**Background**

Contract sprayers and farm machinery dealers want a battery-driven spraying quadcopter for small plots, terraces and orchards that a tractor can't reach. One person brings it in a pickup, unfolds it at the field edge, fills it, flies and refills many times a day. It is a middle-priced working tool: buyers compare prices, but a day lost in the season costs them more. The maker builds about 400 a year.

**Goals**

- Carry 10 L (10 kg) of spray liquid.
- Weigh 15 kg with battery and empty tank, and at most 25 kg at take-off, the limit of its licence class.
- Hover for 0.18 h (11 minutes) at 25 kg with a fifth of the charge left, drawing about 3.1 kW.
- Total thrust of at least twice the take-off weight, for gusts and quick stops.
- Spray at least 2.5 L/min.
- Fold by hand, without tools, to within 750 x 750 x 700 mm.

**Constraints**

- The battery must charge on the 12-cell, 44.4 V chargers that buyers own, and be changed in the field without tools.
- The tank is filled from a can, through an opening of at least 75 mm.
- With a full tank it must stand on a 20 degree slope in any direction, and clear 80 mm of stubble.
- It works outdoors in sun, dust, drifting pesticide and light rain, and is wiped down with water.
- Wear and crash parts must be replaceable with hand tools.
- The maker is a small assembly firm with a general machine shop. Its suppliers offer casting, printing, sheet and tube work, plastics and rubber moulding, composites, welding, coating, electronics and textiles, and it buys standard parts from catalogues.

---

**What 25 kg asks of each rotor**

At 25 kg each of the four rotors lifts 25 x 9.81 / 4 = 61 N in hover. Twice the weight needs 123 N; I size for 150 N, so that control is left at full load. That 150 N, at the end of an arm, is the main load case for the structure. Four rotors then give 600 N, or 24 m/s² on 25 kg, and everything hung from the body feels it.

**Propeller size sets the flight time**

A 762 mm propeller sweeps 0.456 m². At 61 N the ideal power is about 454 W a rotor. With 70% rotor and 85% motor efficiency, four need about 3.05 kW, and the pump brings that to 3.1. A 12-cell, 16 Ah pack holds 44.4 x 16 = 710 Wh, and 80% of it at 3.1 kW lasts 0.183 h. Propellers of 610 mm would allow shorter arms, but take 25% more power and bring the time below 9 minutes.

The motors stand 650 mm from the centre, 919 mm from neighbour to neighbour, which leaves 157 mm between the discs.

**A motor that turns the propeller directly**

At that 70%, hover at 2550 rpm takes about 2.4 N m. For 150 N at 4000 rpm I count on about 5.4 N m, which needs a rotor efficiency of 77%. A frameless 8120 outrunner gives 2.8 N m continuously and 5.5 at peak, so no gear is needed. At 100 rpm/V it makes 0.0955 N m/A, so the peak takes 58 A from an 80 A controller. The peak margin is only 2%; at 70% the motor's peak would give about 139 N, still above the 123 N needed. Voltage is tighter: 4000 rpm takes 40 V before losses, which leaves 4.4 V of the pack's 44.4 for windings and sag.

The controller is screwed against the underside of the motor's deck, which cools it. Two 6902 bearings carry the shaft in a tower on the milled mount. The lower outer ring sits under a shoulder, so thrust pushes it home; the upper one slides on a wave spring.

**Blades that fold and pull outward**

A blade of about 70 g, centred 180 mm from the shaft, pulls 0.07 x 0.18 x 419² = 2.2 kN at 4000 rpm. Its 26 mm eye is moulded round a 14 mm brass bush: (26 - 14) x 8 = 96 mm², so 23 MPa on average and an estimated 61 at its peak. A 6 mm shoulder bolt bears in both the hub below and a plate above. Held only in the hub, it would bend as a cantilever.

The blades are injection moulded in nylon with 30% of fibre, with one tool for each hand of rotation. Eight blades a machine make 3200 a year, enough to carry two tools.

**Folding sideways, past the legs**

Folding the arms down would put each motor about 31 mm inside the leg on its corner, while the rotor's top reaches further out than that. So the arms fold sideways by 135 degrees and lie along the four sides. The motors end 241 mm from the centre line. With the blades folded back, the outermost edge is at 241 + 38 + 41 = 320 mm: 640 mm across, and about 610 the other way.

The hinge sees 150 N x 0.34 m = 51 N m. A vertical pin alone would take that as a couple over a 16 mm tongue, over 3 kN. Instead a threaded sleeve, 54 mm across, draws two butt faces together over a width of 46 mm, about 1.1 kN. The tongue has 0.19 mm of play on the pin, which takes none of the bending in flight. About eight turns free the sleeve, which then slides onto the outer tube. A disc spring and two fibre washers hold a folded arm where it is put.

**Arms and body**

The arms are 40 x 36 mm carbon tube. At the outer root bolt the moment is 150 x 0.499 = 75 N m. With the bolt holes taken out, the section modulus is about 1720 mm³, so the stress is 43 MPa before the holes' stress concentration. Steel sleeves carry the bolts' clamping through the tube.

A frame of stacked plates would need a separate sealed box for the electronics. One PA6-GF30 moulding gives floor, rim, arm sockets and board posts together. It asks for draft, 2 degrees on skirt and sockets, and ribbed hollows under the sockets. An open tray twists easily, so a 2 mm aluminium plate ties the four arm saddles together. The canopy is vacuum formed ASA, 1.5 mm thick.

**Liquid low, battery between tank and body**

A battery on top of the canopy would lift out easily. But the crown is at 522 mm and the case is 58.5 mm high, so it would reach the antenna's underside at 581 mm and put the main current beside the compass. It goes on the tank, under the body, between two 10 mm lips and under two 16 mm straps. A single strap would let the battery go if its buckle slipped, so each has its own. They lie side by side in one channel of the tank and share a slot on each side of the plate.

The tank is rotation moulded HDPE with 2.5 mm walls: hollow in one piece, and cheap to tool for 400 a year. Its sections of about 0.033, 0.099 and 0.074 m² at floor, waist and top give some 12 L outside and 11 L inside. It tapers to a sump. The filler neck has an 86 mm bore. Both necks are turned and spin-welded on, because their threads and sealing beads need a truer shape than a rotation moulding gives.

Tank, liquid, pump and battery come to about 16 kg. At 24 m/s² that is 384 N, or 96 N on each of four clamps on the rails between the legs. Legs, rails and skids are 18 x 1.5 mm aluminium tube. The legs lean out 24 degrees to put the skids 574 mm apart.

**Spray under each rotor**

One 110-02 nozzle hangs 224 mm below each arm's axis, in the downwash. At 3 bar each passes about 0.79 L/min, together 3.2. The diaphragm pump is rated at 3.5 L/min and 5 bar. The strainer stands in the sump's outlet; flow meter and pump sit under the tank.

**Hose and leads through the hinge**

Each arm carries two power leads, a signal lead and an 8 mm hose through a window of 17.7 x 18 mm beside the pin. A bare lead could chafe in the open fold and short the pack or stop a rotor, so each runs in a braided sleeve, 0.4 mm thick, from plug to plug. With thin insulation the power leads are 3.4 mm across, 4.2 with the sleeve, and the signal lead 1.6 and 2.4. Hose, power lead and signal lead side by side take 8 + 4.2 + 2.4 = 14.6 mm of the window's 17.7, and the two power leads 8.4 of its 18. A loose helix on each side of the hinge pays out what the fold draws. A tie in the motor mount keeps that pull off the controller's plug.

Hover draws 70 A. Full thrust takes 5.4 x 419 = 2.26 kW a rotor, about 240 A from the pack with losses. Two battery plugs share it, 120 A each against a 150 A peak rating.

**Building and mending it**

Drives and arms are built on the bench. The arms then go into their sockets under saddles and top plate. One skid loop is fitted, the tank slides in from the side, and the second loop closes round it. Hoses, canopy, rotors and battery follow. In service the canopy comes off with four screws, a motor's cover with four, and a blade with one bolt.

**Check against the brief**

- 10 L tank: met, about 11 L inside.
- 15 kg empty: missed. The parts add up to an estimated 16.3 kg. 1.3 kg must come out, beginning with the milled hinges and motor mounts, whose strength then has to be worked out again.
- 25 kg at take-off: missed with 10 L on board, 26.3 kg. Within the limit it lifts 8.7 L. If that much weight can't be saved, the buyer must say whether 16.3 kg empty and 8.7 L will do.
- 0.18 h at 25 kg and 3.1 kW: 0.183 h on paper, a margin of under 2% that rests on assumed efficiencies; to be tested.
- Thrust: not shown. The torque gives 2.4 times the weight at 25 kg and 2.3 at 26.3, but twice 25 kg takes 3620 rpm, or 36 V before losses. The pack's voltage under that load has to be worked out, and a faster winding chosen if it falls short; to be tested.
- Spray rate: 3.2 L/min against 2.5 by nozzle rating, if the pump gives that at 3 bar; to be tested with the hoses.
- Folded size: met, about 640 x 610 x 596 mm, without tools.
- 44.4 V charging: met in voltage, not yet in its cable. Twelve cells of 3.7 V make 44.4 V, and 12 x 4.2 = 50.4 V when full, where a 12-cell charger stops. The charger also needs a balance lead, which the pack has, and a cable with the pack's plug, which isn't among the parts yet and must be added. To be tested on a buyer's charger.
- Battery change by hand: met. Two cam buckles and two plugs open by hand, and the case lifts over its 10 mm lip and slides out, about 1 mm clear of the leg brackets, pushing the two front arms' soft hoses some 6 mm aside.
- Filler: met, 86 mm.
- Slope: met. The centre of mass is about 345 mm up and the nearest feet 196 mm away, so it tips near 29 degrees.
- Stubble: met, about 100 mm under the flow meter.
- Dust, spray and rain: to be tested. The body has foam tape and grommets, but the motors are open for cooling and their bearings only shielded; sealed ones would fit the same seats.
- Sun and pesticide: not shown. Tank, caps and hoses need UV-stable grades, and the EPDM gaskets and polyurethane hose must be checked against oily mixes.
- Repair with hand tools: met for blades, nozzles, arms and skids; a rail is welded to its legs and changes with them, and a worn lower motor bearing, pressed and bonded in, with its whole drive.
- Price: not costed; to be worked out before release.

Weak spots: the blades' strength and flutter margin rest on handbook values and need a spin test, passed before the first flight. Their fatigue in moist, sun-warmed nylon has to be worked out too. The sleeves slow the chafing of the leads in the fold but don't end it; how many folds they last is to be tested. The filler cap has only about 2 mm of wall outside its thread.

The model that follows doesn't have the weight cut yet. The spin test, the thrust and the price hold up its release, and so does the weight until it is cut or the buyer settles for 16.3 kg empty and 8.7 L.

design.py (build123d, millimetres) builds the pieces and their assembly, and ends with product, the parts list, where each made piece names the folder of its shop programs. Its other words: bodies: what moves as one, the first standing still; joins: how the copies of a body hold; joints: a tree, each at 0 in the pose drawn; stops: copies that meet at the end of a range; cables: drawn only; order: each copy with the way it comes from, and how far; show: about six seconds of the product at work; carries: the load of its use; yearly: how many are made in a year; spec: the ratings, loads, sizes and flows of such a product; drives: what moves each axis; tools: tool points with their payload; balances: it walks, flies, swims or balances. Part 1 of 4:

FILE: design.py
"""Spraying quadcopter: four folding arms, a 10 L tank and four nozzles. The filler faces -y, the nose +y."""

from functools import cache
from math import acos, atan, atan2, cos, degrees, dist, exp, hypot, log, pi, radians, sin, sqrt, tan

from build123d import *


# Arms: distances from the centre, along the arm
ARM_ANGLES = (225, 315, 45, 135)
ARM_Z = 464
SOCKET_IN, TUBE_IN, SOCKET_OUT, HINGE_AT, MOTOR_AT = 96, 99, 176, 310, 650
TUBE_D, TUBE_BORE = 40, 36
FOLD = 135

# Fuselage and canopy; the plan is a quarter, as (x, y, corner radius)
FLOOR_Z, FLOOR = 435, 3
PLAN = ((137, 100, 14), (87, 150, 30), (34, 171, 90))
SKIRT_DRAFT, CANOPY_WALL = 2, 1.5
CANOPY_GAP, PAD_GAP, SEAL_LOW, SEAL_TOP, SEAL_THICK = 1, 0.2, 458, 464, 1.5  # foam tape fills the gap to the rim, and a pad stands under each screw
SHOULDER_Z, SHOULDER_R, CROWN = 496, 7, 26
RIDGE_MID, RIDGE_END, RIDGE_ROUND, FLANK, HOOD_SCOOP = 87, 46, 1.5, 36, 0.4
PANEL, PANEL_DEPTH = ((-34, -28), (34, -28), (46, 62), (-46, 62)), 1.5
RIM_TOP, RING_TOP, RING_FLAT, WALL_ROOT = 466, 487.5, 92, 3.3
SOCKET_R, SOCKET_BORE, SOCKET_WAY, SOCKET_DRAFT = 23.2, 40.1, 30, 2
SADDLE_L, SADDLE_W, SADDLE_TOP, SADDLE_PLAY = 47, 20, 24, 0.5  # a saddle lies on each tube, in a window of its socket
CRUSH_D, CRUSH_HOLE, CRUSH_L, CRUSH_SHORT = 6, 6.1, 50, 0.3  # the arm bolts draw the saddle 0.3 into the tube, which then fills its socket, and seat on steel sleeves
TOP_HALF, TOP_OPENING, TOP_THICK = 92, (120, 132), 2
SKIRT_SCREW_Y, SKIRT_SCREW_Z = 55, 442
CAMERA_Z, CAMERA_THREAD, CAMERA_FLANGE, CAMERA_SEAL, CAMERA_SQUEEZE = 478, 16, 23, 1, 0.2
BOARD_SIZE, BOARD_CORNER, BOARD_THICK, BOARD_Z, BOARD_PITCH, STANDOFF = 104, 6, 2, 444, 90, 40
HOSE_HOLES = [(x, y) for x in (-72, 72) for y in (-13, 13)]
BATTERY_HOLES, LEAD_HOLE, BAY_DRAIN = [(-38, 75), (38, 75)], (0, -74), (0, -30)
GROMMET_HOLE, PLUG_HOLE = 16, 28  # the larger holes pass their leads' plugs
LEAD_BORES = {"pump": (5, 5, 3), "throttle": (2, -1, 6), "meter": (4, 3, -5), "antenna": (3, -6, -2)}  # diameter, and place in the grommet
AERIAL_Y, AERIAL_Z, AERIAL_OUT, AERIAL_L, AERIAL_LEAN, AERIAL_STUD, AERIAL_GRIP, AERIAL_HOLE, AERIAL_NOTCH = 18, 451, 30, 82, 42, 8, 3.8, 6.4, 5.2

# Arm hinge, measured from the butt face, on the tube's axis
PIVOT_Y, PIN_D, KNUCKLE_R, TONGUE_R, RELIEF_R, TONGUE = 13, 6, 6, 7, 8.6, 16
FOLD_RING, FOLD_WASHER, FOLD_SPRING = 12, 1, 0.7  # a disc spring presses the tongue between two fibre washers: 1.3 N m holds the folded arm
RING_SEAT, LOW_SEAT, TOP_SEAT = FOLD_RING + 0.1, -7.5, 6  # the rings lie in seats of the tongue, which enters its fork with the spring slack
LUG_LOW, LUG_HIGH, LUG_FLATS = LOW_SEAT - FOLD_WASHER, TONGUE / 2 + 1.2, (-16, 14)
PIN_HEAD, PIN_THREAD, PIN_NECK, PIN_RELIEF, PIN_HEX, PIN_PILOT, PIN_SOCKET = 8, 4, 3.1, 1.3, 3.05, 3, 3  # its socket takes a 3 mm hexagon key
PIN_STEP, PIN_SEAT = TOP_SEAT + FOLD_WASHER + FOLD_SPRING, LUG_LOW - 1.5  # the pin is screwed into the lower lug up to its shoulder, and its head then loads the spring
PIN_PLAY, PIN_RUN = 0.04, PIN_D + 0.15  # the tongue's play leaves the pin unloaded once the sleeve has drawn the halves together
LAND_D, SPIGOT_D, SPIGOT_L, HINGE_BORE, HINGE_WEB = 45.96, 35.8, 36, 32, 13
LOCK_THREAD, LOCK_PITCH, THREAD_FROM, THREAD_TO, THREAD_RELIEF = 48, 1.5, -20, -10, 2.5
CONE_AT, SHOULDER_AT, FLANGE_D, FLANGE_FACE, FLANGE_AT = 18, 21, 51, -28, -36
CLOCK_SCREWS = (FLANGE_AT - 12, SHOULDER_AT + 12)  # from below through each tube into its spigot: they set the pin upright and back up the glue
WINDOW_SPAN, WINDOW_HALF, WINDOW_CORNER = (-16.2, 1.5), 9, 5.2
WINDOW_ROUND, WINDOW_CHAMFER = 2, 1.5  # leads and hose slide over these edges as the arm folds
LAND_GROOVE, LAND_GROOVE_D = (13.5, 15), 45
SLEEVE_D, SLEEVE_FROM, SLEEVE_TO, FLUTES, FLUTE_R, FLUTE_DEPTH = 54, -27.5, 22.5, 12, 6, 1.2
SLEEVE_MOUTH, SLEEVE_STEP, SLEEVE_RELIEF, SLEEVE_BORE, SLEEVE_LIP = 48.2, -21.5, 3.15, 46.04, 41
SLEEVE_PARK = 69
SLEEVE_COAT = 0.025  # black hard anodising, on thread, guide and cone too, keeps the sleeve from galling on the hinge halves
DRAG_AT, DRAG_CORD, DRAG_ROOT, DRAG_GROOVE = -25.4, 1.5, 45.8, 2  # an O-ring, squeezed 20%, keeps the sleeve from shaking loose

# Drive unit, measured from the rotor axis at the height of the tube
DRUM_R, DRUM_LOW, DECK_TOP, DECK_LOW, CAVITY_R = 45, -14, 10, 7, 41.5
CLAMP_R, CLAMP_FROM, CLAMP_TO, TUBE_STOP, EAR_Y, NECK_Y, BLEND = 22.5, -95, -48, -53, -33, 23, 6.5
CLAMP_SCREWS, CLAMP_SEAT = [(x, -27.5) for x in (-89, -78, -67)], 6
SLIT, SAW_D, SAW_END = 2, 63, (-72, -48.5)
EAR_GROOVES, EAR_GROOVE_DEPTH = (-83.5, -72.5, -61.5), 2
LOCATOR_X, LOCATOR_SEAT = -75, -22.2  # a screw from below, with its tip in a hole of the tube, sets the rotor's axis upright
LEAD_WAY, LEAD_WAY_Z, LAMP_HOLE = 18, -3.5, (-45, 0)  # the way passes the controller's plug
PHASE_WAY, PHASE_Y, PHASE_LIP = (25, 11), 33, 1.2  # a slot in the deck, away from the supply plug: it passes the stator's plug, and a grommet seals it
ESC_R, ESC_LOW, ESC_FACE, ESC_SEAT, ESC_SCREW_R, ESC_SCREW_ANGLES = 33, -5, -17.5, -2, 26, (40, 130, 230, 320)
XT60, XT60_PITCH, SUPPLY_Z, THROTTLE_Z, LAMP_PORT_Y = (15.6, 8.2, 16), 7.2, -1, -7.5, -11.5
MR60, MR60_PITCH, PHASE_SOCKET_Y, PHASE_Z = (21, 8.2, 16), 6.6, -32, -9.4
ANCHOR_X, ANCHOR, ANCHOR_BASE, ANCHOR_SLOT = -37, (7, 13), 1.2, (2.4, 3.8)  # a tie on this saddle takes the fold's pull off the supply plug
TOWER_D, TOWER_TOP, TOWER_BORE, STATOR_SEAT = 34, 34, 24, 14
BEARING_BORE, BEARING_D, BEARING_W = 15, 28, 7  # 6902
BEARING_SEAT, SHAFT_SEAT = BEARING_D - 0.02, BEARING_BORE - 0.05  # press fits; the lower bearing takes the thrust, and goes in with retaining compound
FLOATING_SEAT, PRELOAD_SPRING = BEARING_D + 0.01, 2  # the upper outer ring slides on a wave spring, which preloads the pair the way that the thrust does
COVER_R, COVER_LOW, COVER_FLOOR, COVER_SCREW_R, NOZZLE_SCREW_R = 43, -21, 2, 38.5, 14.3
COVER_NOTCH, COVER_HEAD = 6.4, 3
COVER_DRAIN = (32, 0)
STATOR_D, STACK, SLOTS, POLES, AIR_GAP, MAGNET = 81, 20, 36, 40, 0.5, 2
BELL_R, YOKE_LOW, YOKE_TOP, BELL_UNDER, BELL_TOP, BELL_BOSS, VANE_R, VANES, VENT = 44.5, 11, 38, 41.5, 44, 37.5, 39.5, 10, 14
YOKE_BORE_R = STATOR_D / 2 + AIR_GAP + MAGNET
PILOT_D, PILOT_H, PROP_SCREW_R = 19, 3, 14.5
HUB_TOP, HUB_R, SEAT_TOP, PIVOT_R, ROOT_R, POST_AT, POST_R, PLATE_THICK = 50, 20, 58.5, 38, 13, 20, 4, 2.5
ROOT_THICK, WASHER, WAVE_WASHER = 8, 1, 0.7
BUSH_BORE, BUSH_D, GATE_FLAT = 6.05, 14, 0.35  # a brass bush is moulded into each blade's eye, and the gate is trimmed to a flat
CORE_R, CORE_W, CORE_SPAN, CORE_DEPTH = 10, 3.5, 100, 1.2  # both faces of the eye are cored where the shank joins it, on the bush's unloaded side
PLATE_LOW = SEAT_TOP + 2 * WASHER + ROOT_THICK + WAVE_WASHER
SHOULDER_D, SHOULDER_L, PLATE_BORE = 6, 16, 6.03  # hub and plate both bear the blade bolt's shoulder: 2.2 kN at 4000 rpm
BOLT_SEAT = PLATE_LOW + PLATE_THICK - SHOULDER_L
ROTOR_POSE = (99, 78, 82, 96)  # each hub's angle to its arm
ROTOR_HAND = (1, -1, 1, -1)  # anticlockwise from above is 1
# 30 in blade from its pivot: x, leading edge, trailing edge, thickness, angle. A rotor gives 61 N at 2550 rpm, and 150 N for 5.4 N m at 4000
BLADE = ((7.5, 10.4, -10.4, 6.4, 0), (22, 14, -16, 6.5, 3), (45, 19, -29, 5.4, 15), (70, 24, -40, 4.8, 18.5), (95, 26, -41, 4.7, 17), (150, 25, -37, 4.3, 13),
         (220, 21, -29, 3.6, 9.6), (290, 16, -22, 2.6, 7.7), (328, 12, -16, 1.9, 7), (343, 6, -12, 1.5, 6.5))
EDGE_LAND, CAMBER = 0.8, 0.052
TWIST_AXIS, BLADE_CONE = 0.28, 1.2  # the sections' centres lie on a line that rises a little, so that the pull cancels the thrust's bending: 33 MPa in the shank and 61 in the eye at 4000 rpm, 17 and 25 in hover

# Nozzle
NOZZLE_FLANGE_D, NOZZLE_FLANGE_LOW, NOZZLE_SOCKET_D, NOZZLE_SOCKET_LOW = 36, -36, 22, -82
ROD_D, ROD_TOP, ROD_LOW, VALVE_Z, NOZZLE_CAP_Z, NOZZLE_TIP_Z, INLET_X = 16, -48, -163, -177, -196, -224, -21

# Landing gear
LEG_D, LEG_WALL, LEG_BEND, LEG_LEAN = 18, 1.5, 40, 24
LEG_TOP_X, LEG_TOP_Z, SKID_Z, RAIL_Z = 113, 408, 17.5, 267
LEG_START, LEG_KNEE, LEG_HEEL, COLLAR_Y = 75, 141, 281, 196
SKID_HALF = COLLAR_Y - 0.2
LEG_DROP = (LEG_TOP_Z - SKID_Z) / cos(radians(LEG_LEAN))
SKID_X, RAIL_X = (LEG_TOP_X + (LEG_TOP_Z - z) * tan(radians(LEG_LEAN)) for z in (SKID_Z, RAIL_Z))
RAIL_END = LEG_KNEE + (LEG_HEEL - LEG_KNEE) * (LEG_TOP_Z - RAIL_Z) / (LEG_TOP_Z - SKID_Z)
LEG_WAY = Vector(LEG_HEEL - LEG_KNEE, -LEG_DROP, 0).normalized()
BRACKET_Y, BRACKET_W, BRACKET_HALF, BRACKET_BACK, BRACKET_FLANGE, BRACKET_HOLE, BRACKET_SEAT = 94, 36, 17, 12, 8, 13, 9
ARM_BOLTS = [(BRACKET_Y + s * BRACKET_HOLE) * sqrt(2) for s in (-1, 1)]
PINCH = 0.3  # half the gap that a split clamp closes
COLLAR_L, COLLAR_BAND, COLLAR_WALL, COLLAR_SCREW, COLLAR_SEAT = 42, 14, 2.5, 13, 4
TANK_CLAMP_Y, TANK_CLAMP_W, TANK_CLAMP_R, TANK_CLAMP_EAR, TANK_CLAMP_SEAT = 67, 16, 11.5, 18, 5
TANK_CLAMP_SCREWS = [(y, z) for y in (-4, 4) for z in (-14.5, 14.5)]
TEE_TIE_Y, RAIL_TIES, LEG_TIE = 15.5, (100, 154), 42  # the last is measured up the leg from the rail

# Tank: each facet is a direction in plan, and two (distance, height) points that it passes through
TANK_TOP, TANK_LOW, TANK_WALL, TANK_EDGE, TANK_PART = 330, 172, 2.5, 10, 276
TANK_FACETS = (((1, 0), (157, 262), (157, 283)), ((1, 0), (157, 283), (133, 330)), ((1, 0), (68, 172), (157, 262)),
               ((0, -1), (168, 240), (168, 283)), ((0, -1), (168, 283), (160, 330)), ((0, -1), (139, 172), (168, 240)),
               ((0, 1), (172, 240), (172, 289)), ((0, 1), (172, 289), (129, 330)), ((0, 1), (102, 172), (172, 240)),
               ((7, -5), (183, 255), (183, 285)), ((7, -5), (183, 285), (170, 330)), ((7, -5), (128, 172), (183, 255)),
               ((7, 5), (186, 257), (186, 286)), ((7, 5), (186, 286), (160, 330)), ((7, 5), (108, 172), (186, 257)))
SPOUT_R, SPOUT_EDGE, SPOUT_UNDER, FILLER_Y, FILLER_Z, FILLER_TILT = 58, 6, ((291, 297), (176, 221)), -233, 328, 16
STEP_W, STEP_Z, STEP_Y, FRONT_STEP_Y, FRONT_STEP_TOP, TANK_BLEND, TANK_RIM = 132, 208, (100, 174), (-171, -100), 228, 2, 4
LEDGE_LOW, LEDGE_TOP, TANK_BOLT_X, RECESS_X, RECESS_W = 274, 288, 141, 126, 46
LIMITER_D, LIMITER_HOLE, LIMITER_SHORT, TANK_WASHER = 8, 9.2, 0.2, 1.2  # each tank bolt nips its ledge by 0.2 and then seats on a steel sleeve
SUMP_Y, SUMP_D, SUMP_Z, SUMP_HOLE, OUTLET_THREAD, OUTLET_PITCH, OUTLET_Z, OUTLET_HOLE = -111, 54, 155, 25, 36, 2, 142.7, 21
STRAINER_SEAT, STRAINER_DEPTH, STRAINER_FLANGE = 24, 1.5, 1.2
FILLER_THREAD, FILLER_PITCH, FILLER_HOLE, NECK_BORE, NECK_H, FILLER_D, FILLER_LOW, FILLER_TOP, FILLER_RIBS = 102, 3, 92, 86, 21.8, 110, 4, 26, 12
FILLER_VENT, GASKET = (-24, -14), 2
BEAD_W, BEAD_H = 1, 0.8  # each neck ends in a bead, which a hand presses 0.3 into a gasket of 40 Shore A
LINER_GROOVE, LINER_WIDTH, LINER_LIP, LINER_CORE, LIP_THICK, NECK_NOSE = 101, 2.5, 98.75, 98.2, 0.8, 97  # the gasket snaps behind a lip
OUTLET_CAP_D, OUTLET_CAP_LOW, OUTLET_CAP_FLOOR, G14, G14_PITCH = 44, 134, 7, 13.16, 1.337  # G1/4
CAP_FLUTES, CAP_FLUTE_R, CAP_FLUTE_DEPTH, CAP_FLUTE_L = 20, 2.6, 0.8, 14
INSERT_D, INSERT_L = 10, 8  # wider than the holes in pump and plate, which seat on the brass
PLATE_INSERTS = [(x, y) for x in (-112, 112) for y in (-37, 21)]
PUMP_Y, PUMP_Z, PORT_X, PORT_Z, PORT_REACH = 22, 146, 29, 143, 31
PUMP_INSERTS = [(x, PUMP_Y + y) for x in (-34, 4) for y in (-30, 30)]
STRAP_Y, STRAP_W, STRAP_THICK, STRAP_GAP = -8, 16, 1.2, 1  # two straps lie side by side in one channel

# Battery
SHEET = 1.5
CASE_W, CASE_L, CASE_Y, CASE_CORNER, CASE_WALL, TRAY_TOP, ZIP_TOP, CASE_TOP, LID_EDGE = 206, 252, 13, 24, 2, 349, 361, 390, 18
CASE_LOW = TANK_TOP + SHEET
PACK, LID_PAD = (188, 228, 48), (120, 160, 8)  # three stacks of four pouch cells, under a foam pad that lets them swell
STOP_W, STOP_H, STOP_CORNER, STOP_BEND, STOP_PLAY = 110, 10, 4, 1.5, 1  # a lip at each end of the plate holds the case fore and aft
PLUG_X, PLUG_Y, PLUG_Z, PLUG_TILT, PLUG_PITCH, PLUG_GRIP = 42.5, 227, 362, 20, 11.5, 20  # the plugs hang ahead of the fuselage, with free room to pull them
MAIN_LEAD, ARM_LEAD, PHASE_LEAD, SIGNAL_LEAD = 6.5, 4.2, 3.4, 2.4  # an arm's power and signal leads are measured over a braided sleeve, 0.4 thick, against chafing in the fold

# Plumbing
HOSE_D, HOSE_BORE, FITTING_D, FITTING_REACH, HOSE_GRIP, ELBOW_STEM = 8, 5, 13, 19, 11, 19
TEE_EYE = 9.3
METER_AT, METER_REACH, STUD_REACH, TEE_AT, TEE_TILT = (94, -21, 122), 22, 20, (23, -78, 125), 22
UNION_AT, UNION_SLOPE, HOSE_EXIT = (-56, 0, -70), 35, -128
SLOT_L, SLOT_W, SLACK_R = 30, 13, 11.8

# Antenna
MAST_AT, MAST_D, MAST_CLAMP_W, MAST_CLAMP_R, MAST_BOSS, MAST_SEAT, MAST_EAR, MAST_SLIT = 194, 5, 12, 23.5, 32, 23, 34, 3.4
MAST_TOP, ANTENNA_Z, ANTENNA_D, ANTENNA_H = 578, 581, 64, 15
SEAT_THICK, ANTENNA_SCREW_R, ANTENNA_THREAD, MAST_TIE_Z = 1.5, 12.5, 5.5, 556

CUT = Mode.SUBTRACT


# ---------------------------------------------------------------- sketches and features

def outline(points, plane=Plane.XY, radius=0):
    """A closed sketch through points; a third number, or radius, rounds that corner."""
    spots, edges, ends = [Vector(p[0], p[1]) for p in points], [], []
    for k, p in enumerate(spots):
        r = points[k][2] if len(points[k]) > 2 else radius
        u, v = (spots[k - 1] - p).normalized(), (spots[(k + 1) % len(spots)] - p).normalized()
        half = acos(max(-1, min(1, u.dot(v)))) / 2
        ends.append((p + u * (r / tan(half)), p + v * (r / tan(half))) if r else (p, p))
        if r:
            edges.append(Edge.make_three_point_arc(ends[-1][0], p + (u + v).normalized() * (r / sin(half) - r), ends[-1][1]))
    edges += [Edge.make_line(a[1], b[0]) for a, b in zip(ends, ends[1:] + ends[:1]) if (a[1] - b[0]).length > 1e-6]
    return plane * Face(Wire(edges))


def oblong(x0, x1, y0, y1, r=0):
    return [(x0, y0, r), (x1, y0, r), (x1, y1, r), (x0, y1, r)]


def inset(points, d):
    """An anticlockwise outline moved inward by d."""
    out = []
    for k, (x, y, r) in enumerate(points):
        p = Vector(x, y)
        u, v = (p - Vector(*points[k - 1][:2])).normalized(), (Vector(*points[(k + 1) % len(points)][:2]) - p).normalized()
        q = p + Vector(-u.Y - v.Y, u.X + v.X) * (d / (1 + u.dot(v)))
        out.append((q.X, q.Y, r - d if r else 0))
    return out


def quartered(quarter):
    half = [*quarter, *[(-x, y, r) for x, y, r in quarter[::-1]]]
    return half + [(-x, -y, r) for x, y, r in half]


def drafted(points, z0, z1, angle, start=0):
    """A solid from z0 to z1 on an outline, narrowing by the angle."""
    lean = abs(z1 - z0) * tan(radians(angle))
    return Solid.make_loft([outline(inset(points, d), Plane.XY.offset(z)).outer_wire() for z, d in ((z0, start), (z1, start + lean))], True)


def prism(points, z0, z1, mode=Mode.ADD, plane=Plane.XY, radius=0):
    extrude(outline(points, plane.offset(z0), radius), z1 - z0, dir=plane.z_dir, mode=mode)


def turned(profile, mode=Mode.ADD, at=Plane.XY):
    """Revolves (radius, height) points about the plane's normal."""
    revolve(at * outline(profile, Plane.XZ), Axis(at.origin, at.z_dir), mode=mode)


def cylinder(d, a, b, end_d=None):
    a, b = Vector(a), Vector(b)
    place = Plane(a, z_dir=b - a)
    return Solid.make_cone(d / 2, end_d / 2, (b - a).length, place) if end_d else Solid.make_cylinder(d / 2, (b - a).length, place)


def boss(d, a, b, end_d=None):
    add(cylinder(d, a, b, end_d))


def bore(d, a, b, end_d=None):
    add(cylinder(d, a, b, end_d), mode=CUT)


def lead_in(d, at, way, size=0.5):
    """Chamfers the mouth of a bore that runs from at along way."""
    bore(d + 2 * size, at, Vector(at) + Vector(way) * size, d)


def holes(d, spots, z0, z1):
    add([cylinder(d, (x, y, z0), (x, y, z1)) for x, y in spots], mode=CUT)


PITCH = {2.5: 0.45, 3: 0.5, 4: 0.7, 5: 0.8, 6: 1}


def tapped(d, spots, z, depth):
    """Blind threads from the face at z; the core hole runs three pitches further."""
    holes(d, spots, z, z + depth)
    holes(d - PITCH[d], spots, z, z + depth * (1 + 3 * PITCH[d] / abs(depth)))


def ring_of(r, count, start=45):
    return [(r * cos(radians(start + k * 360 / count)), r * sin(radians(start + k * 360 / count))) for k in range(count)]


def square_of(half):
    return [(x, y) for x in (-half, half) for y in (-half, half)]


def hexagon(flats):
    return ring_of(flats / sqrt(3), 6, 0)


def blend(sketch, r, where):
    """Rounds the corners of a sketch that pass the test."""
    fillet([v for v in sketch.vertices() if where(v)], r)


ALONG_X = Plane.YZ


# ---------------------------------------------------------------- fuselage and canopy

def ease(t):
    t = max(0, min(1, t))
    return t * t * (3 - 2 * t)


def ridge(y):
    return RIDGE_MID - (RIDGE_MID - RIDGE_END) * (y / PLAN[2][1]) ** 2


def crown(x, y):
    """Height of the canopy: a hood between two ridges, hollowed toward its ends, and a scooped flank on each side."""
    past = RIDGE_ROUND * log(1 + exp((abs(x) - ridge(y)) / RIDGE_ROUND)) / FLANK
    scoop = HOOD_SCOOP * ease((abs(y) - 62) / 56) * ease(2.2 * (1 - abs(x) / ridge(y)))
    return SHOULDER_Z + CROWN * (1 - max(0, (abs(y) - 60) / (PLAN[2][1] - 60)) ** 2.5) * (exp(-2.6 * past - past * past) - scoop)


@cache
def canopy_body(wall, low=FLOOR_Z):
    sections = []
    for y in range(-180, 181, 15):
        half = [ridge(y) * f for f in (0.25, 0.48, 0.65, 0.79, 0.89, 0.96)] + [ridge(y) + (150 - ridge(y)) * f for f in (0.01, 0.06, 0.13, 0.23, 0.37, 0.55, 0.77, 1)]
        top = [Vector(x, y, crown(x, y) - wall * hypot(1, crown(x + 0.5, y) - crown(x - 0.5, y), crown(x, y + 0.5) - crown(x, y - 0.5))) for x in [-x for x in half[::-1]] + [0] + half]
        corners = [top[-1], Vector(150, y, FLOOR_Z - 40), Vector(-150, y, FLOOR_Z - 40), top[0]]
        sections.append(Wire([Edge.make_spline(top, parameters=list(range(len(top)))), *(Edge.make_line(a, b) for a, b in zip(corners, corners[1:]))]))
    with BuildPart() as body:
        add(drafted(quartered(PLAN), low, SHOULDER_Z + 2 * CROWN, SKIRT_DRAFT, wall - (FLOOR_Z - low) * tan(radians(SKIRT_DRAFT))))
        add(Solid.make_loft(sections), mode=Mode.INTERSECT)
        fillet(body.faces().sort_by(Axis.Z)[-1].edges(), SHOULDER_R - wall)
        add(drafted([(x, y, 16) for x, y in PANEL], SHOULDER_Z + CROWN + 1 - wall, SHOULDER_Z + CROWN - PANEL_DEPTH - wall, 60, -wall / 4), mode=CUT)
    return body.part


def arch(r, low):
    """The section of an arm socket, about the tube's axis."""
    lean = radians(SOCKET_DRAFT)
    y, z = r * cos(lean), r * sin(lean)
    foot = y + (z - low) * tan(lean)
    return Face(Wire([Edge.make_three_point_arc((y, z), (0, r), (-y, z)), *Wire.make_polygon([(-y, z), (-foot, low), (foot, low), (y, z)], False).edges()]))


def skirt_at(reach, z):
    return reach - (z - FLOOR_Z) * tan(radians(SKIRT_DRAFT))


ARMS = [Pos(0, 0, ARM_Z) * Rot(0, 0, a) for a in ARM_ANGLES]
SKIRT_SCREWS = [Rot(0, 0, a) * Pos(skirt_at(PLAN[0][0], SKIRT_SCREW_Z), y, SKIRT_SCREW_Z) * Rot(0, 90 - SKIRT_DRAFT, 0) for a in (0, 180) for y in (-SKIRT_SCREW_Y, SKIRT_SCREW_Y)]
CAMERA = Pos(0, skirt_at(PLAN[2][1], CAMERA_Z), CAMERA_Z) * Rot(SKIRT_DRAFT - 90, 0, 0)
AERIALS = [Rot(0, 0, 90 - 90 * s) * Pos(skirt_at(PLAN[0][0], AERIAL_Z) - CANOPY_WALL - CANOPY_GAP, s * AERIAL_Y, AERIAL_Z) * Rot(0, 90 - SKIRT_DRAFT, 0) * Rot(0, 0, -s * AERIAL_LEAN) for s in (-1, 1)]
NOTCH_R = SOCKET_R + CANOPY_GAP
RIM = inset(quartered(PLAN), CANOPY_WALL + CANOPY_GAP)
SADDLE_X = sum(ARM_BOLTS) / 2


def aerial_notch():
    """Open at the bottom, so that the canopy lifts off over the aerials."""
    return Pos(0, AERIAL_Y, AERIAL_Z) * (ALONG_X * arch(AERIAL_NOTCH, -28))


@cache
def make_canopy():
    with BuildPart() as canopy:
        add(canopy_body(0))
        add(canopy_body(CANOPY_WALL, FLOOR_Z - 2), mode=CUT)
        add([arm * Solid.extrude(ALONG_X.offset(150) * arch(NOTCH_R, -35), (30, 0, 0)) for arm in ARMS], mode=CUT)
        extrude(aerial_notch(), 150, both=True, mode=CUT)
        add([place * cylinder(3.4, (0, 0, -4), (0, 0, 2)) for place in SKIRT_SCREWS], mode=CUT)
        add(CAMERA * cylinder(CAMERA_THREAD + 0.5, (0, 0, -4), (0, 0, 2)), mode=CUT)
    return canopy.part


@cache
def socket_pockets():
    """The ribbed hollow under one arm socket."""
    low, half = FLOOR_Z - ARM_Z, SOCKET_R - 2.2
    with BuildPart() as pockets:
        for a, b in zip((TUBE_IN - 1.7, *ARM_BOLTS), (*ARM_BOLTS, SOCKET_OUT - 2)):
            add(drafted(oblong(a + 1.1, b - 1.1, -half, half, 1.2), low, -10.5, 1))
        bore(2 * SOCKET_R - 2, (0, 0, 0), (200, 0, 0))
        for x in ARM_BOLTS:
            bore(10.6, (x, 0, low), (x, 0, -13), 11.2)
    return pockets.part


@cache
def fuselage_body():
    """The moulding before its sockets are hollowed: floor, rim, inner ring, ribs and bosses."""
    top, pad = FLOOR_Z + FLOOR, PLAN[0][0] - CANOPY_WALL - PAD_GAP
    corner = (SOCKET_IN + 11.5) * sqrt(2) - RING_FLAT
    ring = quartered(((RING_FLAT + WALL_ROOT, corner - WALL_ROOT, 10), (corner - WALL_ROOT, RING_FLAT + WALL_ROOT, 10)))
    low = FLOOR_Z - ARM_Z
    with BuildPart() as socket:
        extrude(ALONG_X.offset(SOCKET_IN - 2) * arch(SOCKET_R, low), SOCKET_OUT - SOCKET_IN + 4, dir=(1, 0, 0))
        add(drafted(oblong(SOCKET_IN, SOCKET_OUT + 0.5, -40, 40), low, 30, 1), mode=Mode.INTERSECT)
        long, wide = SADDLE_L / 2 + SADDLE_PLAY, SADDLE_W / 2 + SADDLE_PLAY
        add(drafted(oblong(SADDLE_X - long, SADDLE_X + long, -wide, wide, 1), 14, SADDLE_TOP, -1), mode=CUT)
    with BuildPart() as body:
        add(drafted(RIM, FLOOR_Z, RIM_TOP, SKIRT_DRAFT))
        add(drafted(RIM, top, RIM_TOP + 1, -0.6, WALL_ROOT), mode=CUT)
        add(drafted(ring, top, RING_TOP, 0.7))
        add(drafted(ring, top, RING_TOP + 1, -0.7, WALL_ROOT), mode=CUT)
        for turn in (0, 180):
            ribs = [oblong(RING_FLAT + 2, PLAN[0][0] - 4, -1.3, 1.3), *(oblong(x - 1.3, x + 1.3, RING_FLAT + 2, PLAN[2][1] - 4.5) for x in (-22, 22))]
            add([Rot(0, 0, turn) * drafted(rib, top, RIM_TOP - 4, 0.7) for rib in ribs])
            add([Rot(0, 0, turn) * drafted(oblong(PLAN[0][0] - 12, PLAN[0][0] - 4, y - 2.6, y + 2.6), top, SKIRT_SCREW_Z + 3.5, 1) for y in (-SKIRT_SCREW_Y, SKIRT_SCREW_Y)])
            add([Rot(0, 0, turn) * drafted(oblong(pad - 2.5, pad, y - 7, y + 7), FLOOR_Z, SKIRT_SCREW_Z + 6, SKIRT_DRAFT) for y in (-SKIRT_SCREW_Y, SKIRT_SCREW_Y)])
        add([arm * socket.part for arm in ARMS])
        add([cylinder(8.4, (x, y, top), (x, y, BOARD_Z), 8) for x, y in square_of(BOARD_PITCH / 2)])
        holes(4, square_of(BOARD_PITCH / 2), BOARD_Z, BOARD_Z - 6.5)
        holes(GROMMET_HOLE, HOSE_HOLES, FLOOR_Z, top)
        holes(PLUG_HOLE, [*BATTERY_HOLES, LEAD_HOLE], FLOOR_Z, top)
        holes(3, [BAY_DRAIN], FLOOR_Z, top)
        holes(5, [(x, y) for x, y in ((-112, -30), (112, -30), (0, -150), (0, 150), (-50, -128), (50, -128), (-50, 128), (50, 128))], FLOOR_Z, top)  # drains, outside the ring that walls the electronics in
    return body.part


@cache
def make_fuselage():
    with BuildPart() as fuselage:
        add(fuselage_body())
        add([arm * socket_pockets() for arm in ARMS], mode=CUT)
        add([arm * cylinder(SOCKET_BORE, (TUBE_IN, 0, 0), (SOCKET_OUT + 2, 0, 0)) for arm in ARMS], mode=CUT)
        add([arm * cylinder(SOCKET_WAY, (SOCKET_IN - 2, 0, 0), (TUBE_IN, 0, 0)) for arm in ARMS], mode=CUT)
        add([arm * cylinder(SOCKET_BORE, (SOCKET_OUT - 1, 0, 0), (SOCKET_OUT + 1, 0, 0), SOCKET_BORE + 4) for arm in ARMS], mode=CUT)
        add([arm * cylinder(CRUSH_HOLE, (x, 0, -30), (x, 0, 0)) for arm in ARMS for x in ARM_BOLTS], mode=CUT)
        add([place * cylinder(2.3, (0, 0, 0), (0, 0, -14)) for place in SKIRT_SCREWS], mode=CUT)
        add([place * cylinder(AERIAL_HOLE, (0, 0, 1), (0, 0, -5)) for place in AERIALS], mode=CUT)
    return fuselage.part


SLEEVE_SEAT = FLOOR_Z - ARM_Z + CRUSH_L + CRUSH_SHORT


def saddle_section():
    with BuildSketch() as section:
        add(outline(oblong(-SADDLE_W / 2, SADDLE_W / 2, 10, SADDLE_TOP, 0.5)))
        Circle(TUBE_D / 2, mode=CUT)
        blend(section, 0.5, lambda v: v.Y < TUBE_D / 2)
    return section.sketch


def make_arm_saddle():
    """The upper jaw of an arm's clamp."""
    bolts = [(x, 0) for x in ARM_BOLTS]
    with BuildPart() as saddle:
        extrude(ALONG_X.offset(SADDLE_X - SADDLE_L / 2) * saddle_section(), SADDLE_L, dir=(1, 0, 0))
        holes(CRUSH_HOLE, bolts, 0, SLEEVE_SEAT)
        holes(4.5, bolts, 0, SADDLE_TOP)
    return saddle.part


TOP_Z = ARM_Z + SADDLE_TOP


def make_top_plate():
    """Ties the four saddles together and so closes the body against twist; the avionics stand in its opening."""
    reach, half = SADDLE_X + SADDLE_L / 2 + 1, SADDLE_W / 2 + 2
    with BuildPart() as plate:
        with BuildSketch(Plane.XY.offset(TOP_Z)) as plan:
            Rectangle(2 * TOP_HALF, 2 * TOP_HALF)
            add([Rot(0, 0, a) * outline(oblong(-reach, reach, -half, half, 6)) for a in ARM_ANGLES[:2]])
            fillet([v for v in plan.sketch_local.vertices() if abs(max(abs(v.X), abs(v.Y)) - TOP_HALF) < 0.01], 20)
            RectangleRounded(*TOP_OPENING, 16, mode=CUT)
        extrude(amount=TOP_THICK)
        holes(4.5, [spot for x in ARM_BOLTS for spot in ring_of(x, 4)], TOP_Z, TOP_Z + TOP_THICK)
    return plate.part


def canopy_seal(turn):
    """Foam tape on the rim from one socket to the next."""
    lean, gap = (SEAL_LOW - FLOOR_Z) * tan(radians(SKIRT_DRAFT)), (SOCKET_R + 0.3) * sqrt(2)
    with BuildPart() as tape:
        add(drafted(RIM, SEAL_LOW, SEAL_TOP, SKIRT_DRAFT, lean - SEAL_THICK))
        add(drafted(RIM, SEAL_LOW, SEAL_TOP, SKIRT_DRAFT, lean), mode=CUT)
        prism([(gap, 0), (200, gap - 200), (200, 200 - gap)], FLOOR_Z, RIM_TOP, Mode.INTERSECT, Plane.XY.rotated((0, 0, turn)))
    return tape.part


def make_side_seal():
    return canopy_seal(0)


def make_end_seal():
    return canopy_seal(90)


def make_camera_blank():
    """Shuts the camera port in the nose."""
    r = CAMERA_THREAD / 2
    with BuildPart() as blank:
        turned([(0, 2.5), (CAMERA_FLANGE / 2 - 1, 2.5), (CAMERA_FLANGE / 2, 1.5), (CAMERA_FLANGE / 2, 0), (r - 0.8, 0), (r - 0.8, -1.5), (r, -1.5), (r, -7.2), (r - 0.8, -8), (0, -8)])
    return blank.part


def make_camera_ring():
    with BuildPart() as ring:
        turned([(CAMERA_THREAD / 2, 0), (10.2, 0), (10.5, -0.3), (10.5, -5), (CAMERA_THREAD / 2, -5)])
    return ring.part


# ---------------------------------------------------------------- folding arms

def countersunk(x):
    """For an M3 screw from below, flush with the tube."""
    holes(3.1, [(x, 0)], -TUBE_D, 0)
    bore(8.72, (x, 0, -TUBE_D / 2 - 1), (x, 0, 1.86 - TUBE_D / 2), 3)


def make_inner_tube():
    with BuildPart() as tube:
        boss(TUBE_D, (TUBE_IN, 0, 0), (HINGE_AT + FLANGE_AT, 0, 0))
        bore(TUBE_BORE, (0, 0, 0), (HINGE_AT, 0, 0))
        holes(CRUSH_HOLE, [(x, 0) for x in ARM_BOLTS], -TUBE_D, TUBE_D)
        countersunk(HINGE_AT + CLOCK_SCREWS[0])
    return tube.part


def hose_slot(grow=0):
    x, half, r = MOTOR_AT + HOSE_EXIT, SLOT_L / 2 + grow, SLOT_W / 2 + grow
    return oblong(x - half, x + half, -r, r, r)


def make_outer_tube():
    with BuildPart() as tube:
        boss(TUBE_D, (HINGE_AT + SHOULDER_AT, 0, 0), (MOTOR_AT + TUBE_STOP, 0, 0))
        bore(TUBE_BORE, (0, 0, 0), (MOTOR_AT, 0, 0))
        prism(hose_slot(), -TUBE_D, 0, CUT)
        countersunk(HINGE_AT + CLOCK_SCREWS[1])
        holes(3.1, [(MOTOR_AT + LOCATOR_X, 0)], -TUBE_D, 0)
    return tube.part


def make_hose_grommet():
    """Lines the slot where the hose leaves the carbon tube."""
    with BuildPart() as grommet:
        prism(hose_slot(0.7), -TUBE_D, 0)
        turned([(TUBE_BORE / 2 - 1, HINGE_AT), (TUBE_D / 2 + 1, HINGE_AT), (TUBE_D / 2 + 1, MOTOR_AT), (TUBE_BORE / 2 - 1, MOTOR_AT)], Mode.INTERSECT, ALONG_X)
        add(make_outer_tube(), mode=CUT)
        prism(hose_slot(-1), -TUBE_D, 0, CUT)
    return grommet.part


def hinge_plan(way, knuckle=0):
    """One hinge half from above, toward +x or -x: a butt face, a bevel that stops the fold, and a knuckle of that radius or its relief."""
    far = 80
    with BuildSketch() as plan:
        add(outline([(0, -30), (way * far, -30), (way * far, PIVOT_Y + far * tan(radians(90 - FOLD / 2))), (0, PIVOT_Y)][::way]))
        with Locations((0, PIVOT_Y)):
            Circle(knuckle or RELIEF_R, mode=Mode.ADD if knuckle else CUT)
        if knuckle:
            blend(plan, 2.6, lambda v: abs(hypot(v.X, v.Y - PIVOT_Y) - knuckle) < 0.01 and (abs(v.X) < 0.01 or v.Y > PIVOT_Y + 1))
    return plan.sketch


WINDOW = oblong(*WINDOW_SPAN, -WINDOW_HALF, WINDOW_HALF, WINDOW_CORNER)
WINDOW_MOUTH = inset(WINDOW, -WINDOW_ROUND - 0.1)
WINDOW_BACK, BACK_RUN_OUT = oblong(-13, WINDOW_SPAN[1], -WINDOW_HALF, WINDOW_HALF, WINDOW_CORNER), 0.3  # the chamfer runs out where the window is flush with the bore


def cable_window(way, front):
    """The room for leads and hose in the half toward +x or -x: rounded where it opens at x = front, and chamfered into the spigot's bore."""
    with BuildPart() as rim:
        prism(inset(WINDOW, -5), front, way * (HINGE_WEB + 2), plane=ALONG_X)
        prism(WINDOW, -20, 20, CUT, ALONG_X)
        fillet(rim.faces().sort_by(Axis.X)[0 if way > 0 else -1].inner_wires()[0].edges(), WINDOW_ROUND)
    with BuildPart() as room:
        prism(WINDOW_MOUTH, -way * 10, way * (HINGE_WEB + 1), plane=ALONG_X)
        add(rim.part, mode=CUT)
        add(ALONG_X * drafted(WINDOW_BACK, way * (HINGE_WEB - WINDOW_CHAMFER - 0.5), way * (HINGE_WEB + BACK_RUN_OUT), -45, 0.5))
    return room.part


def spigot(end, way):
    return [(SPIGOT_D / 2, end), (SPIGOT_D / 2, end + way * (SPIGOT_L - 1)), (SPIGOT_D / 2 - 0.6, end + way * SPIGOT_L), (HINGE_BORE / 2 + 0.5, end + way * SPIGOT_L),
            (HINGE_BORE / 2, end + way * (SPIGOT_L - 0.5)), (HINGE_BORE / 2, way * HINGE_WEB), (0, way * HINGE_WEB)]


INNER_PROFILE = [(0, KNUCKLE_R), (LAND_D / 2, KNUCKLE_R), (LAND_D / 2, THREAD_TO + 1), (LOCK_THREAD / 2, THREAD_TO), (LOCK_THREAD / 2, FLANGE_FACE), (FLANGE_D / 2 - 0.5, FLANGE_FACE), (FLANGE_D / 2, FLANGE_FACE - 0.5),
                 (FLANGE_D / 2, FLANGE_FACE - 3.5), (LAND_D / 2, FLANGE_FACE - 3.5), (LAND_D / 2, FLANGE_AT + 1), (LAND_D / 2 - 1, FLANGE_AT), *spigot(FLANGE_AT, -1)]
INNER_GROOVES = ((THREAD_FROM - THREAD_RELIEF, THREAD_FROM), (DRAG_AT - DRAG_GROOVE / 2, DRAG_AT + DRAG_GROOVE / 2))
OUTER_PROFILE = [(0, -TONGUE_R), (LAND_D / 2, -TONGUE_R), (LAND_D / 2, CONE_AT), (LAND_D / 2 + CONE_AT - SHOULDER_AT, SHOULDER_AT), *spigot(SHOULDER_AT, 1)]
LUG_FLAT, TONGUE_SLOT = oblong(-RELIEF_R, 20, 5, 40, 3), oblong(-12, 40, LUG_LOW, LUG_HIGH, 5.2)


@cache
def make_inner_hinge():
    with BuildPart() as half:
        turned(INNER_PROFILE, at=ALONG_X)
        extrude(hinge_plan(-1, KNUCKLE_R), 30, both=True, mode=Mode.INTERSECT)
        for z in LUG_FLATS:
            prism(LUG_FLAT, z, 2 * z, CUT)
        prism(TONGUE_SLOT, -RELIEF_R, 10, CUT, ALONG_X)
        add(cable_window(-1, -RELIEF_R), mode=CUT)
        holes(PIN_HEAD, [(0, PIVOT_Y)], 0, 20)
        holes(PIN_D, [(0, PIVOT_Y)], PIN_SEAT, 0)
        holes(PIN_THREAD, [(0, PIVOT_Y)], -20, 0)
        holes(3, [(CLOCK_SCREWS[0], 0)], -TUBE_D, 0)
        for a, b in INNER_GROOVES:
            turned(oblong(DRAG_ROOT / 2, LAND_D, a, b), CUT, ALONG_X)
    return half.part


@cache
def make_outer_hinge():
    with BuildPart() as room:
        extrude(hinge_plan(1), 30, both=True)
        extrude(hinge_plan(1, TONGUE_R), TONGUE / 2, both=True)
    with BuildPart() as half:
        turned(OUTER_PROFILE, at=ALONG_X)
        turned(oblong(LAND_GROOVE_D / 2, LAND_D, *LAND_GROOVE), CUT, ALONG_X)
        add(room.part, mode=Mode.INTERSECT)
        add(cable_window(1, 0), mode=CUT)
        holes(PIN_RUN, [(0, PIVOT_Y)], -20, 20)
        holes(RING_SEAT, [(0, PIVOT_Y)], -20, LOW_SEAT)
        holes(RING_SEAT, [(0, PIVOT_Y)], TOP_SEAT, 20)
        holes(3, [(CLOCK_SCREWS[1], 0)], -TUBE_D, 0)
    return half.part


PIN_LOW, PIN_TOP = LUG_FLATS
PIN_R, PIN_HEAD_R = (PIN_D - PIN_PLAY) / 2, (PIN_HEAD - PIN_PLAY) / 2
PIN_PROFILE = [(0, PIN_LOW), (PIN_THREAD / 2 - 0.5, PIN_LOW), (PIN_THREAD / 2, PIN_LOW + 0.5), (PIN_THREAD / 2, PIN_SEAT), (PIN_R - 0.3, PIN_SEAT), (PIN_R, PIN_SEAT + 0.3), (PIN_R, PIN_STEP),
               (PIN_HEAD_R - 0.3, PIN_STEP), (PIN_HEAD_R, PIN_STEP + 0.3), (PIN_HEAD_R, PIN_TOP - 0.4), (PIN_HEAD_R - 0.4, PIN_TOP), (0, PIN_TOP)]


def make_hinge_pin():
    """A shoulder screw whose head lies in the upper lug; it goes in with thread lock."""
    with BuildPart() as pin:
        turned(PIN_PROFILE)
        turned(oblong(PIN_NECK / 2, PIN_D, PIN_SEAT - PIN_RELIEF, PIN_SEAT), CUT)
        holes(PIN_PILOT, [(0, 0)], PIN_TOP - PIN_SOCKET - 1, PIN_TOP)
        prism(hexagon(PIN_HEX), PIN_TOP - PIN_SOCKET, PIN_TOP, CUT)
    return pin.part


def sleeve_section():
    with BuildSketch() as section:
        Circle(SLEEVE_D / 2)
        with PolarLocations(SLEEVE_D / 2 + FLUTE_R - FLUTE_DEPTH, FLUTES, 180 / FLUTES):
            Circle(FLUTE_R, mode=CUT)
    return section.sketch


SLEEVE_ENTRY = [(SLEEVE_MOUTH / 2 + 0.6, SLEEVE_FROM), (SLEEVE_MOUTH / 2, SLEEVE_FROM + 0.6), (SLEEVE_MOUTH / 2, SLEEVE_STEP)]
SLEEVE_CONE = [(SLEEVE_BORE / 2, THREAD_TO + SLEEVE_RELIEF), *((d / 2, CONE_AT + (LAND_D - d) / 2) for d in (SLEEVE_BORE, SLEEVE_LIP)), (SLEEVE_LIP / 2, SLEEVE_TO)]
SLEEVE_INSIDE = [*SLEEVE_ENTRY, (LOCK_THREAD / 2, SLEEVE_STEP), (LOCK_THREAD / 2, THREAD_TO), (SLEEVE_MOUTH / 2, THREAD_TO), (SLEEVE_MOUTH / 2, THREAD_TO + SLEEVE_RELIEF), *SLEEVE_CONE]


@cache
def make_lock_sleeve():
    """A union nut: it screws onto the inner half, and its conical lip centres the outer half and draws the butt faces together."""
    r = SLEEVE_D / 2
    with BuildPart() as sleeve:
        extrude(ALONG_X.offset(SLEEVE_FROM) * sleeve_section(), SLEEVE_TO - SLEEVE_FROM, dir=(1, 0, 0))
        turned([*SLEEVE_INSIDE, (r - 2, SLEEVE_TO), (r + 0.5, SLEEVE_TO - 2.5), (r + 0.5, SLEEVE_FROM + 2), (r - 1.5, SLEEVE_FROM)], Mode.INTERSECT, ALONG_X)
    return sleeve.part


# ---------------------------------------------------------------- drive unit

def mount_plan():
    with BuildSketch() as plan:
        Circle(DRUM_R)
        add(outline(oblong(CLAMP_TO, 0, EAR_Y, NECK_Y)))
        blend(plan, BLEND, lambda v: CLAMP_TO + 1 < v.X < -10)
    return plan.sketch


EAR_GROOVE_CENTRES = [(x, EAR_Y + EAR_GROOVE_DEPTH - BLEND) for x in EAR_GROOVES]
ESC_SCREWS = [(ESC_SCREW_R * cos(radians(a)), ESC_SCREW_R * sin(radians(a))) for a in ESC_SCREW_ANGLES]
SUPPLY_SOCKET = Plane((ESC_FACE + XT60[2], 0, SUPPLY_Z), (0, -1, 0), (-1, 0, 0)).location
PHASE_SOCKET = Plane((0, PHASE_SOCKET_Y, PHASE_Z), (1, 0, 0), (0, 1, 0)).location


def phase_way(grow=0):
    half, r = (size / 2 + grow for size in PHASE_WAY)
    return oblong(-half, half, PHASE_Y - r, PHASE_Y + r, r)


def clamp_section():
    with BuildSketch() as section:
        Circle(CLAMP_R)
        add(outline(oblong(EAR_Y, 0, DRUM_LOW, DECK_TOP)))
        blend(section, BLEND, lambda v: EAR_Y + 1 < v.X < -10)
    return section.sketch

def bossed_pocket(r, boss_r, blend_r):
    """A round pocket that leaves four screw bosses on its wall."""
    polar = lambda reach, angle: Vector(reach, 0).rotate(Axis.Z, angle)
    apart = degrees(acos(((r - blend_r) ** 2 + COVER_SCREW_R ** 2 - (boss_r + blend_r) ** 2) / (2 * (r - blend_r) * COVER_SCREW_R)))
    edges = []
    for at in (45, 135, 225, 315):
        screw, feet = polar(COVER_SCREW_R, at), []
        for angle in (at - apart, at + apart):
            centre, wall = polar(r - blend_r, angle), polar(r, angle)
            feet.append(centre + (screw - centre).normalized() * blend_r)
            edges.append(Edge.make_three_point_arc(wall, centre + (wall + feet[-1] - centre * 2).normalized() * blend_r, feet[-1]))
        edges.append(Edge.make_three_point_arc(feet[0], polar(COVER_SCREW_R - boss_r, at), feet[1]))
        edges.append(Edge.make_three_point_arc(polar(r, at + apart), polar(r, at + 45), polar(r, at + 90 - apart)))
    return Face(Wire(edges))


@cache
def make_motor_mount():
    with BuildPart() as mount:
        extrude(Plane.XY.offset(DRUM_LOW) * mount_plan(), DECK_TOP - DRUM_LOW, dir=(0, 0, 1))
        extrude(ALONG_X.offset(CLAMP_FROM) * clamp_section(), CLAMP_TO - CLAMP_FROM, dir=(1, 0, 0))
        turned([(0, DECK_TOP), (19, DECK_TOP), (19, STATOR_SEAT), (TOWER_D / 2, STATOR_SEAT), (TOWER_D / 2, TOWER_TOP), (0, TOWER_TOP)])
        extrude(Plane.XY.offset(DRUM_LOW) * bossed_pocket(CAVITY_R, 3.8, 5.3), DECK_LOW - DRUM_LOW, dir=(0, 0, 1), mode=CUT)
        bore(TOWER_BORE, (0, 0, 0), (0, 0, TOWER_TOP))
        bore(BEARING_SEAT, (0, 0, DECK_LOW), (0, 0, DECK_LOW + BEARING_W))
        bore(FLOATING_SEAT, (0, 0, SPRING_SEAT), (0, 0, TOWER_TOP))
        bore(TUBE_D, (CLAMP_FROM, 0, 0), (TUBE_STOP, 0, 0))
        lead_in(BEARING_SEAT, (0, 0, DECK_LOW), (0, 0, 1))
        lead_in(FLOATING_SEAT, (0, 0, TOWER_TOP), (0, 0, -1))
        lead_in(TUBE_D, (CLAMP_FROM, 0, 0), (1, 0, 0))
        bore(LEAD_WAY, (TUBE_STOP, 0, LEAD_WAY_Z), (-30, 0, LEAD_WAY_Z))
        prism(oblong(CLAMP_FROM - SAW_D, SAW_END[0] + SAW_D / 2, SAW_END[1] - SAW_D / 2, SAW_END[1] + SAW_D / 2, SAW_D / 2), -SLIT / 2, SLIT / 2, CUT)
        holes(6, CLAMP_SCREWS, CLAMP_SEAT, CLAMP_R)
        holes(3.4, CLAMP_SCREWS, 0, CLAMP_SEAT)
        holes(3, CLAMP_SCREWS, DRUM_LOW - 3, 0)
        tapped(3, ring_of(COVER_SCREW_R, 4), DRUM_LOW, 7)
        holes(2 * BLEND, EAR_GROOVE_CENTRES, DRUM_LOW - 1, DECK_TOP + 1)
        holes(6, [(LOCATOR_X, 0)], -CLAMP_R - 1, LOCATOR_SEAT)
        holes(3, [(LOCATOR_X, 0)], LOCATOR_SEAT, 0)
        holes(3, [*ESC_SCREWS, (ANCHOR_X, 0)], DECK_LOW, DECK_TOP)
        prism(phase_way(), 0, DECK_TOP, CUT)
        holes(3, [LAMP_HOLE], DRUM_LOW, LEAD_WAY_Z)
    return mount.part


BEARING_SEATS = (DECK_LOW, TOWER_TOP - BEARING_W)
SPRING_SEAT = BEARING_SEATS[1] - PRELOAD_SPRING


def cover_notches():
    """The screws' heads lie in notches of the rim."""
    r = COVER_NOTCH / 2
    return [Rot(0, 0, 45 + 90 * k) * outline([(COVER_SCREW_R - r, -r, r), (COVER_R + 8, -r, 0), (COVER_R + 8, r, 0), (COVER_SCREW_R - r, r, r)]) for k in range(4)]


@cache
def make_mount_cover():
    with BuildPart() as cover:
        boss(2 * COVER_R, (0, 0, COVER_LOW), (0, 0, DRUM_LOW))
        extrude(Plane.XY.offset(COVER_LOW + COVER_FLOOR) * bossed_pocket(CAVITY_R - 1, 4.5, 5.3), 10, dir=(0, 0, 1), mode=CUT)
        boss(NOZZLE_FLANGE_D, (0, 0, COVER_LOW), (0, 0, DRUM_LOW - 1))
        holes(3.4, ring_of(COVER_SCREW_R, 4), COVER_LOW, DRUM_LOW)
        extrude([Pos(0, 0, COVER_LOW) * notch for notch in cover_notches()], COVER_HEAD, dir=(0, 0, 1), mode=CUT)
        holes(3, ring_of(NOZZLE_SCREW_R, 4), COVER_LOW, DRUM_LOW)
        holes(3.4, [COVER_DRAIN], COVER_LOW, DRUM_LOW)
    return cover.part


BELL_PROFILE = [(SHAFT_SEAT / 2, BELL_TOP - 0.5), (BEARING_BORE / 2 + 0.5, BELL_TOP), (BELL_R - 0.8, BELL_TOP), (BELL_R, BELL_TOP - 0.8), (BELL_R, YOKE_TOP), (YOKE_BORE_R - 0.03, YOKE_TOP),
                (YOKE_BORE_R - 0.03, YOKE_TOP - 2.5), (VANE_R, YOKE_TOP - 2.5), (VANE_R, BELL_UNDER), (19, BELL_UNDER), (19, BELL_BOSS), (9.3, BELL_BOSS), (9.3, TOWER_TOP), (SHAFT_SEAT / 2, TOWER_TOP)]


@cache
def make_bell():
    """The rotor's top; the gaps between its vanes pump air over the windings."""
    with BuildPart() as bell:
        turned(BELL_PROFILE)
        with Locations((0, 0, BELL_UNDER)), PolarLocations(BELL_R - 3, VANES):
            Box(14, VENT, 10, align=(Align.CENTER, Align.CENTER, Align.MAX), mode=CUT)
        holes(4, ring_of(PROP_SCREW_R, 4), TOWER_TOP, BELL_TOP)
    return bell.part


SHAFT_LOW, SHAFT_THREAD = DECK_LOW + 0.4, 12
SHAFT_PROFILE = [(0, SHAFT_LOW), (BEARING_BORE / 2 - 0.6, SHAFT_LOW), (BEARING_BORE / 2, SHAFT_LOW + 0.6), (BEARING_BORE / 2, BELL_TOP), (PILOT_D / 2 - 0.02, BELL_TOP),
                 (PILOT_D / 2 - 0.02, BELL_TOP + PILOT_H - 0.5), (PILOT_D / 2 - 0.52, BELL_TOP + PILOT_H), (0, BELL_TOP + PILOT_H)]


def make_rotor_shaft():
    with BuildPart() as shaft:
        turned(SHAFT_PROFILE)
        tapped(5, [(0, 0)], SHAFT_LOW, SHAFT_THREAD)
    return shaft.part


def ring(bore_d, outside, z0, z1):
    with BuildPart() as piece:
        turned([(bore_d / 2, z0), (outside / 2, z0), (outside / 2, z1), (bore_d / 2, z1)])
    return piece.part


SPACER, RETAINER = (BEARING_BORE + 0.2, 18.4, DECK_LOW + BEARING_W, TOWER_TOP - BEARING_W), (5.5, 18.6, DECK_LOW - 2.5, DECK_LOW)


SPACER_COLLAR, SPACER_LEAD_IN = (TOWER_BORE - 0.6, 18, 21), 0.6


def make_bearing_spacer():
    """Its collar keeps it within 0.3 of the tower's axis until the shaft comes."""
    inside, _, low, top = SPACER
    with BuildPart() as spacer:
        add([ring(*SPACER), ring(inside, *SPACER_COLLAR)])
        lead_in(inside, (0, 0, top), (0, 0, -1), SPACER_LEAD_IN)
        lead_in(inside, (0, 0, low), (0, 0, 1), SPACER_LEAD_IN)
    return spacer.part


def make_shaft_retainer():
    return ring(*RETAINER)


@cache
def make_stator():
    """The laminated core of the 8120 stator."""
    with BuildPart() as core:
        turned([(TOWER_D / 2 + 0.02, STATOR_SEAT), (STATOR_D / 2, STATOR_SEAT), (STATOR_D / 2, STATOR_SEAT + STACK), (TOWER_D / 2 + 0.02, STATOR_SEAT + STACK)])
        with Locations((0, 0, STATOR_SEAT + STACK / 2)), PolarLocations(36, SLOTS):
            Box(11, 3.2, STACK, mode=CUT)
        holes(8, ring_of(24, 6, 0), 0, TOWER_TOP)
    return core.part


@cache
def make_winding():
    """Copper in the slots, and the end turns above and below."""
    with BuildPart() as copper:
        for z0, z1 in ((STATOR_SEAT - 2.5, STATOR_SEAT), (STATOR_SEAT + STACK, STATOR_SEAT + STACK + 2.5)):
            turned([(30, z0, 1), (38.5, z0, 1), (38.5, z1, 1), (30, z1, 1)])
        with Locations((0, 0, STATOR_SEAT + STACK / 2)), PolarLocations(34.3, SLOTS):
            Box(6, 3, STACK + 1)
    return copper.part


@cache
def make_magnet_ring():
    with BuildPart() as rotor:
        turned([(YOKE_BORE_R, YOKE_LOW), (BELL_R, YOKE_LOW), (BELL_R, YOKE_TOP), (YOKE_BORE_R, YOKE_TOP)])
        with Locations((0, 0, STATOR_SEAT + STACK / 2)), PolarLocations(YOKE_BORE_R - MAGNET / 2 + 0.1, POLES):
            Box(MAGNET + 0.2, 5.2, STACK + 1)
    return rotor.part


def make_motor_controller():
    """A potted board, screwed against the deck on heat paste; its capacitors and its keyed sockets are reached with the cover off."""
    with BuildPart() as esc:
        turned([(0, ESC_LOW), (ESC_R, ESC_LOW), (ESC_R, DECK_LOW), (16, DECK_LOW), (16, 4), (6.5, 4), (6.5, 1), (0, 1)])
        prism(oblong(-40, ESC_FACE, -15, 15), ESC_LOW, DECK_LOW, CUT)
        prism(oblong(-14.5, 14.5, PHASE_Y - 7.5, 40), ESC_LOW, DECK_LOW, CUT)
        prism(oblong(ESC_FACE, ESC_FACE + 6.5, -5, 5), THROTTLE_Z - 2.5, ESC_LOW)
        prism(oblong(-MR60[0] / 2, MR60[0] / 2, PHASE_SOCKET_Y, PHASE_SOCKET_Y + MR60[2]), PHASE_Z - MR60[1] / 2, ESC_LOW)
        for x in (17, 27.5):
            boss(10, (x, -11, ESC_LOW - 4.5), (x, 11, ESC_LOW - 4.5))
        add([SUPPLY_SOCKET * xt_pocket(*XT60), PHASE_SOCKET * xt_pocket(*MR60)], mode=CUT)
        for y, z, half in ((0, THROTTLE_Z, 4), (LAMP_PORT_Y, SUPPLY_Z, 2.5)):
            prism(oblong(y - half, y + half, z - 1.5, z + 1.5), ESC_FACE, ESC_FACE + 1, CUT, ALONG_X)
        holes(3.4, ESC_SCREWS, ESC_LOW, DECK_LOW)
        holes(6.5, ESC_SCREWS, ESC_LOW, ESC_SEAT)
    return esc.part


def make_tie_saddle():
    """Screwed under the deck, with a slot for the tie in each of its two posts."""
    long, wide = (size / 2 for size in ANCHOR)
    with BuildPart() as saddle:
        prism(oblong(-long, long, -wide, wide), SUPPLY_Z + ARM_LEAD / 2, DECK_LOW)
        prism(oblong(-long, long, -3.1, 3.1), SUPPLY_Z, DECK_LOW - ANCHOR_BASE, CUT)
        prism(oblong(-1.7, 1.7, -wide, wide), *ANCHOR_SLOT, CUT)
        holes(3.2, [(0, 0)], 0, DECK_LOW)
    return saddle.part
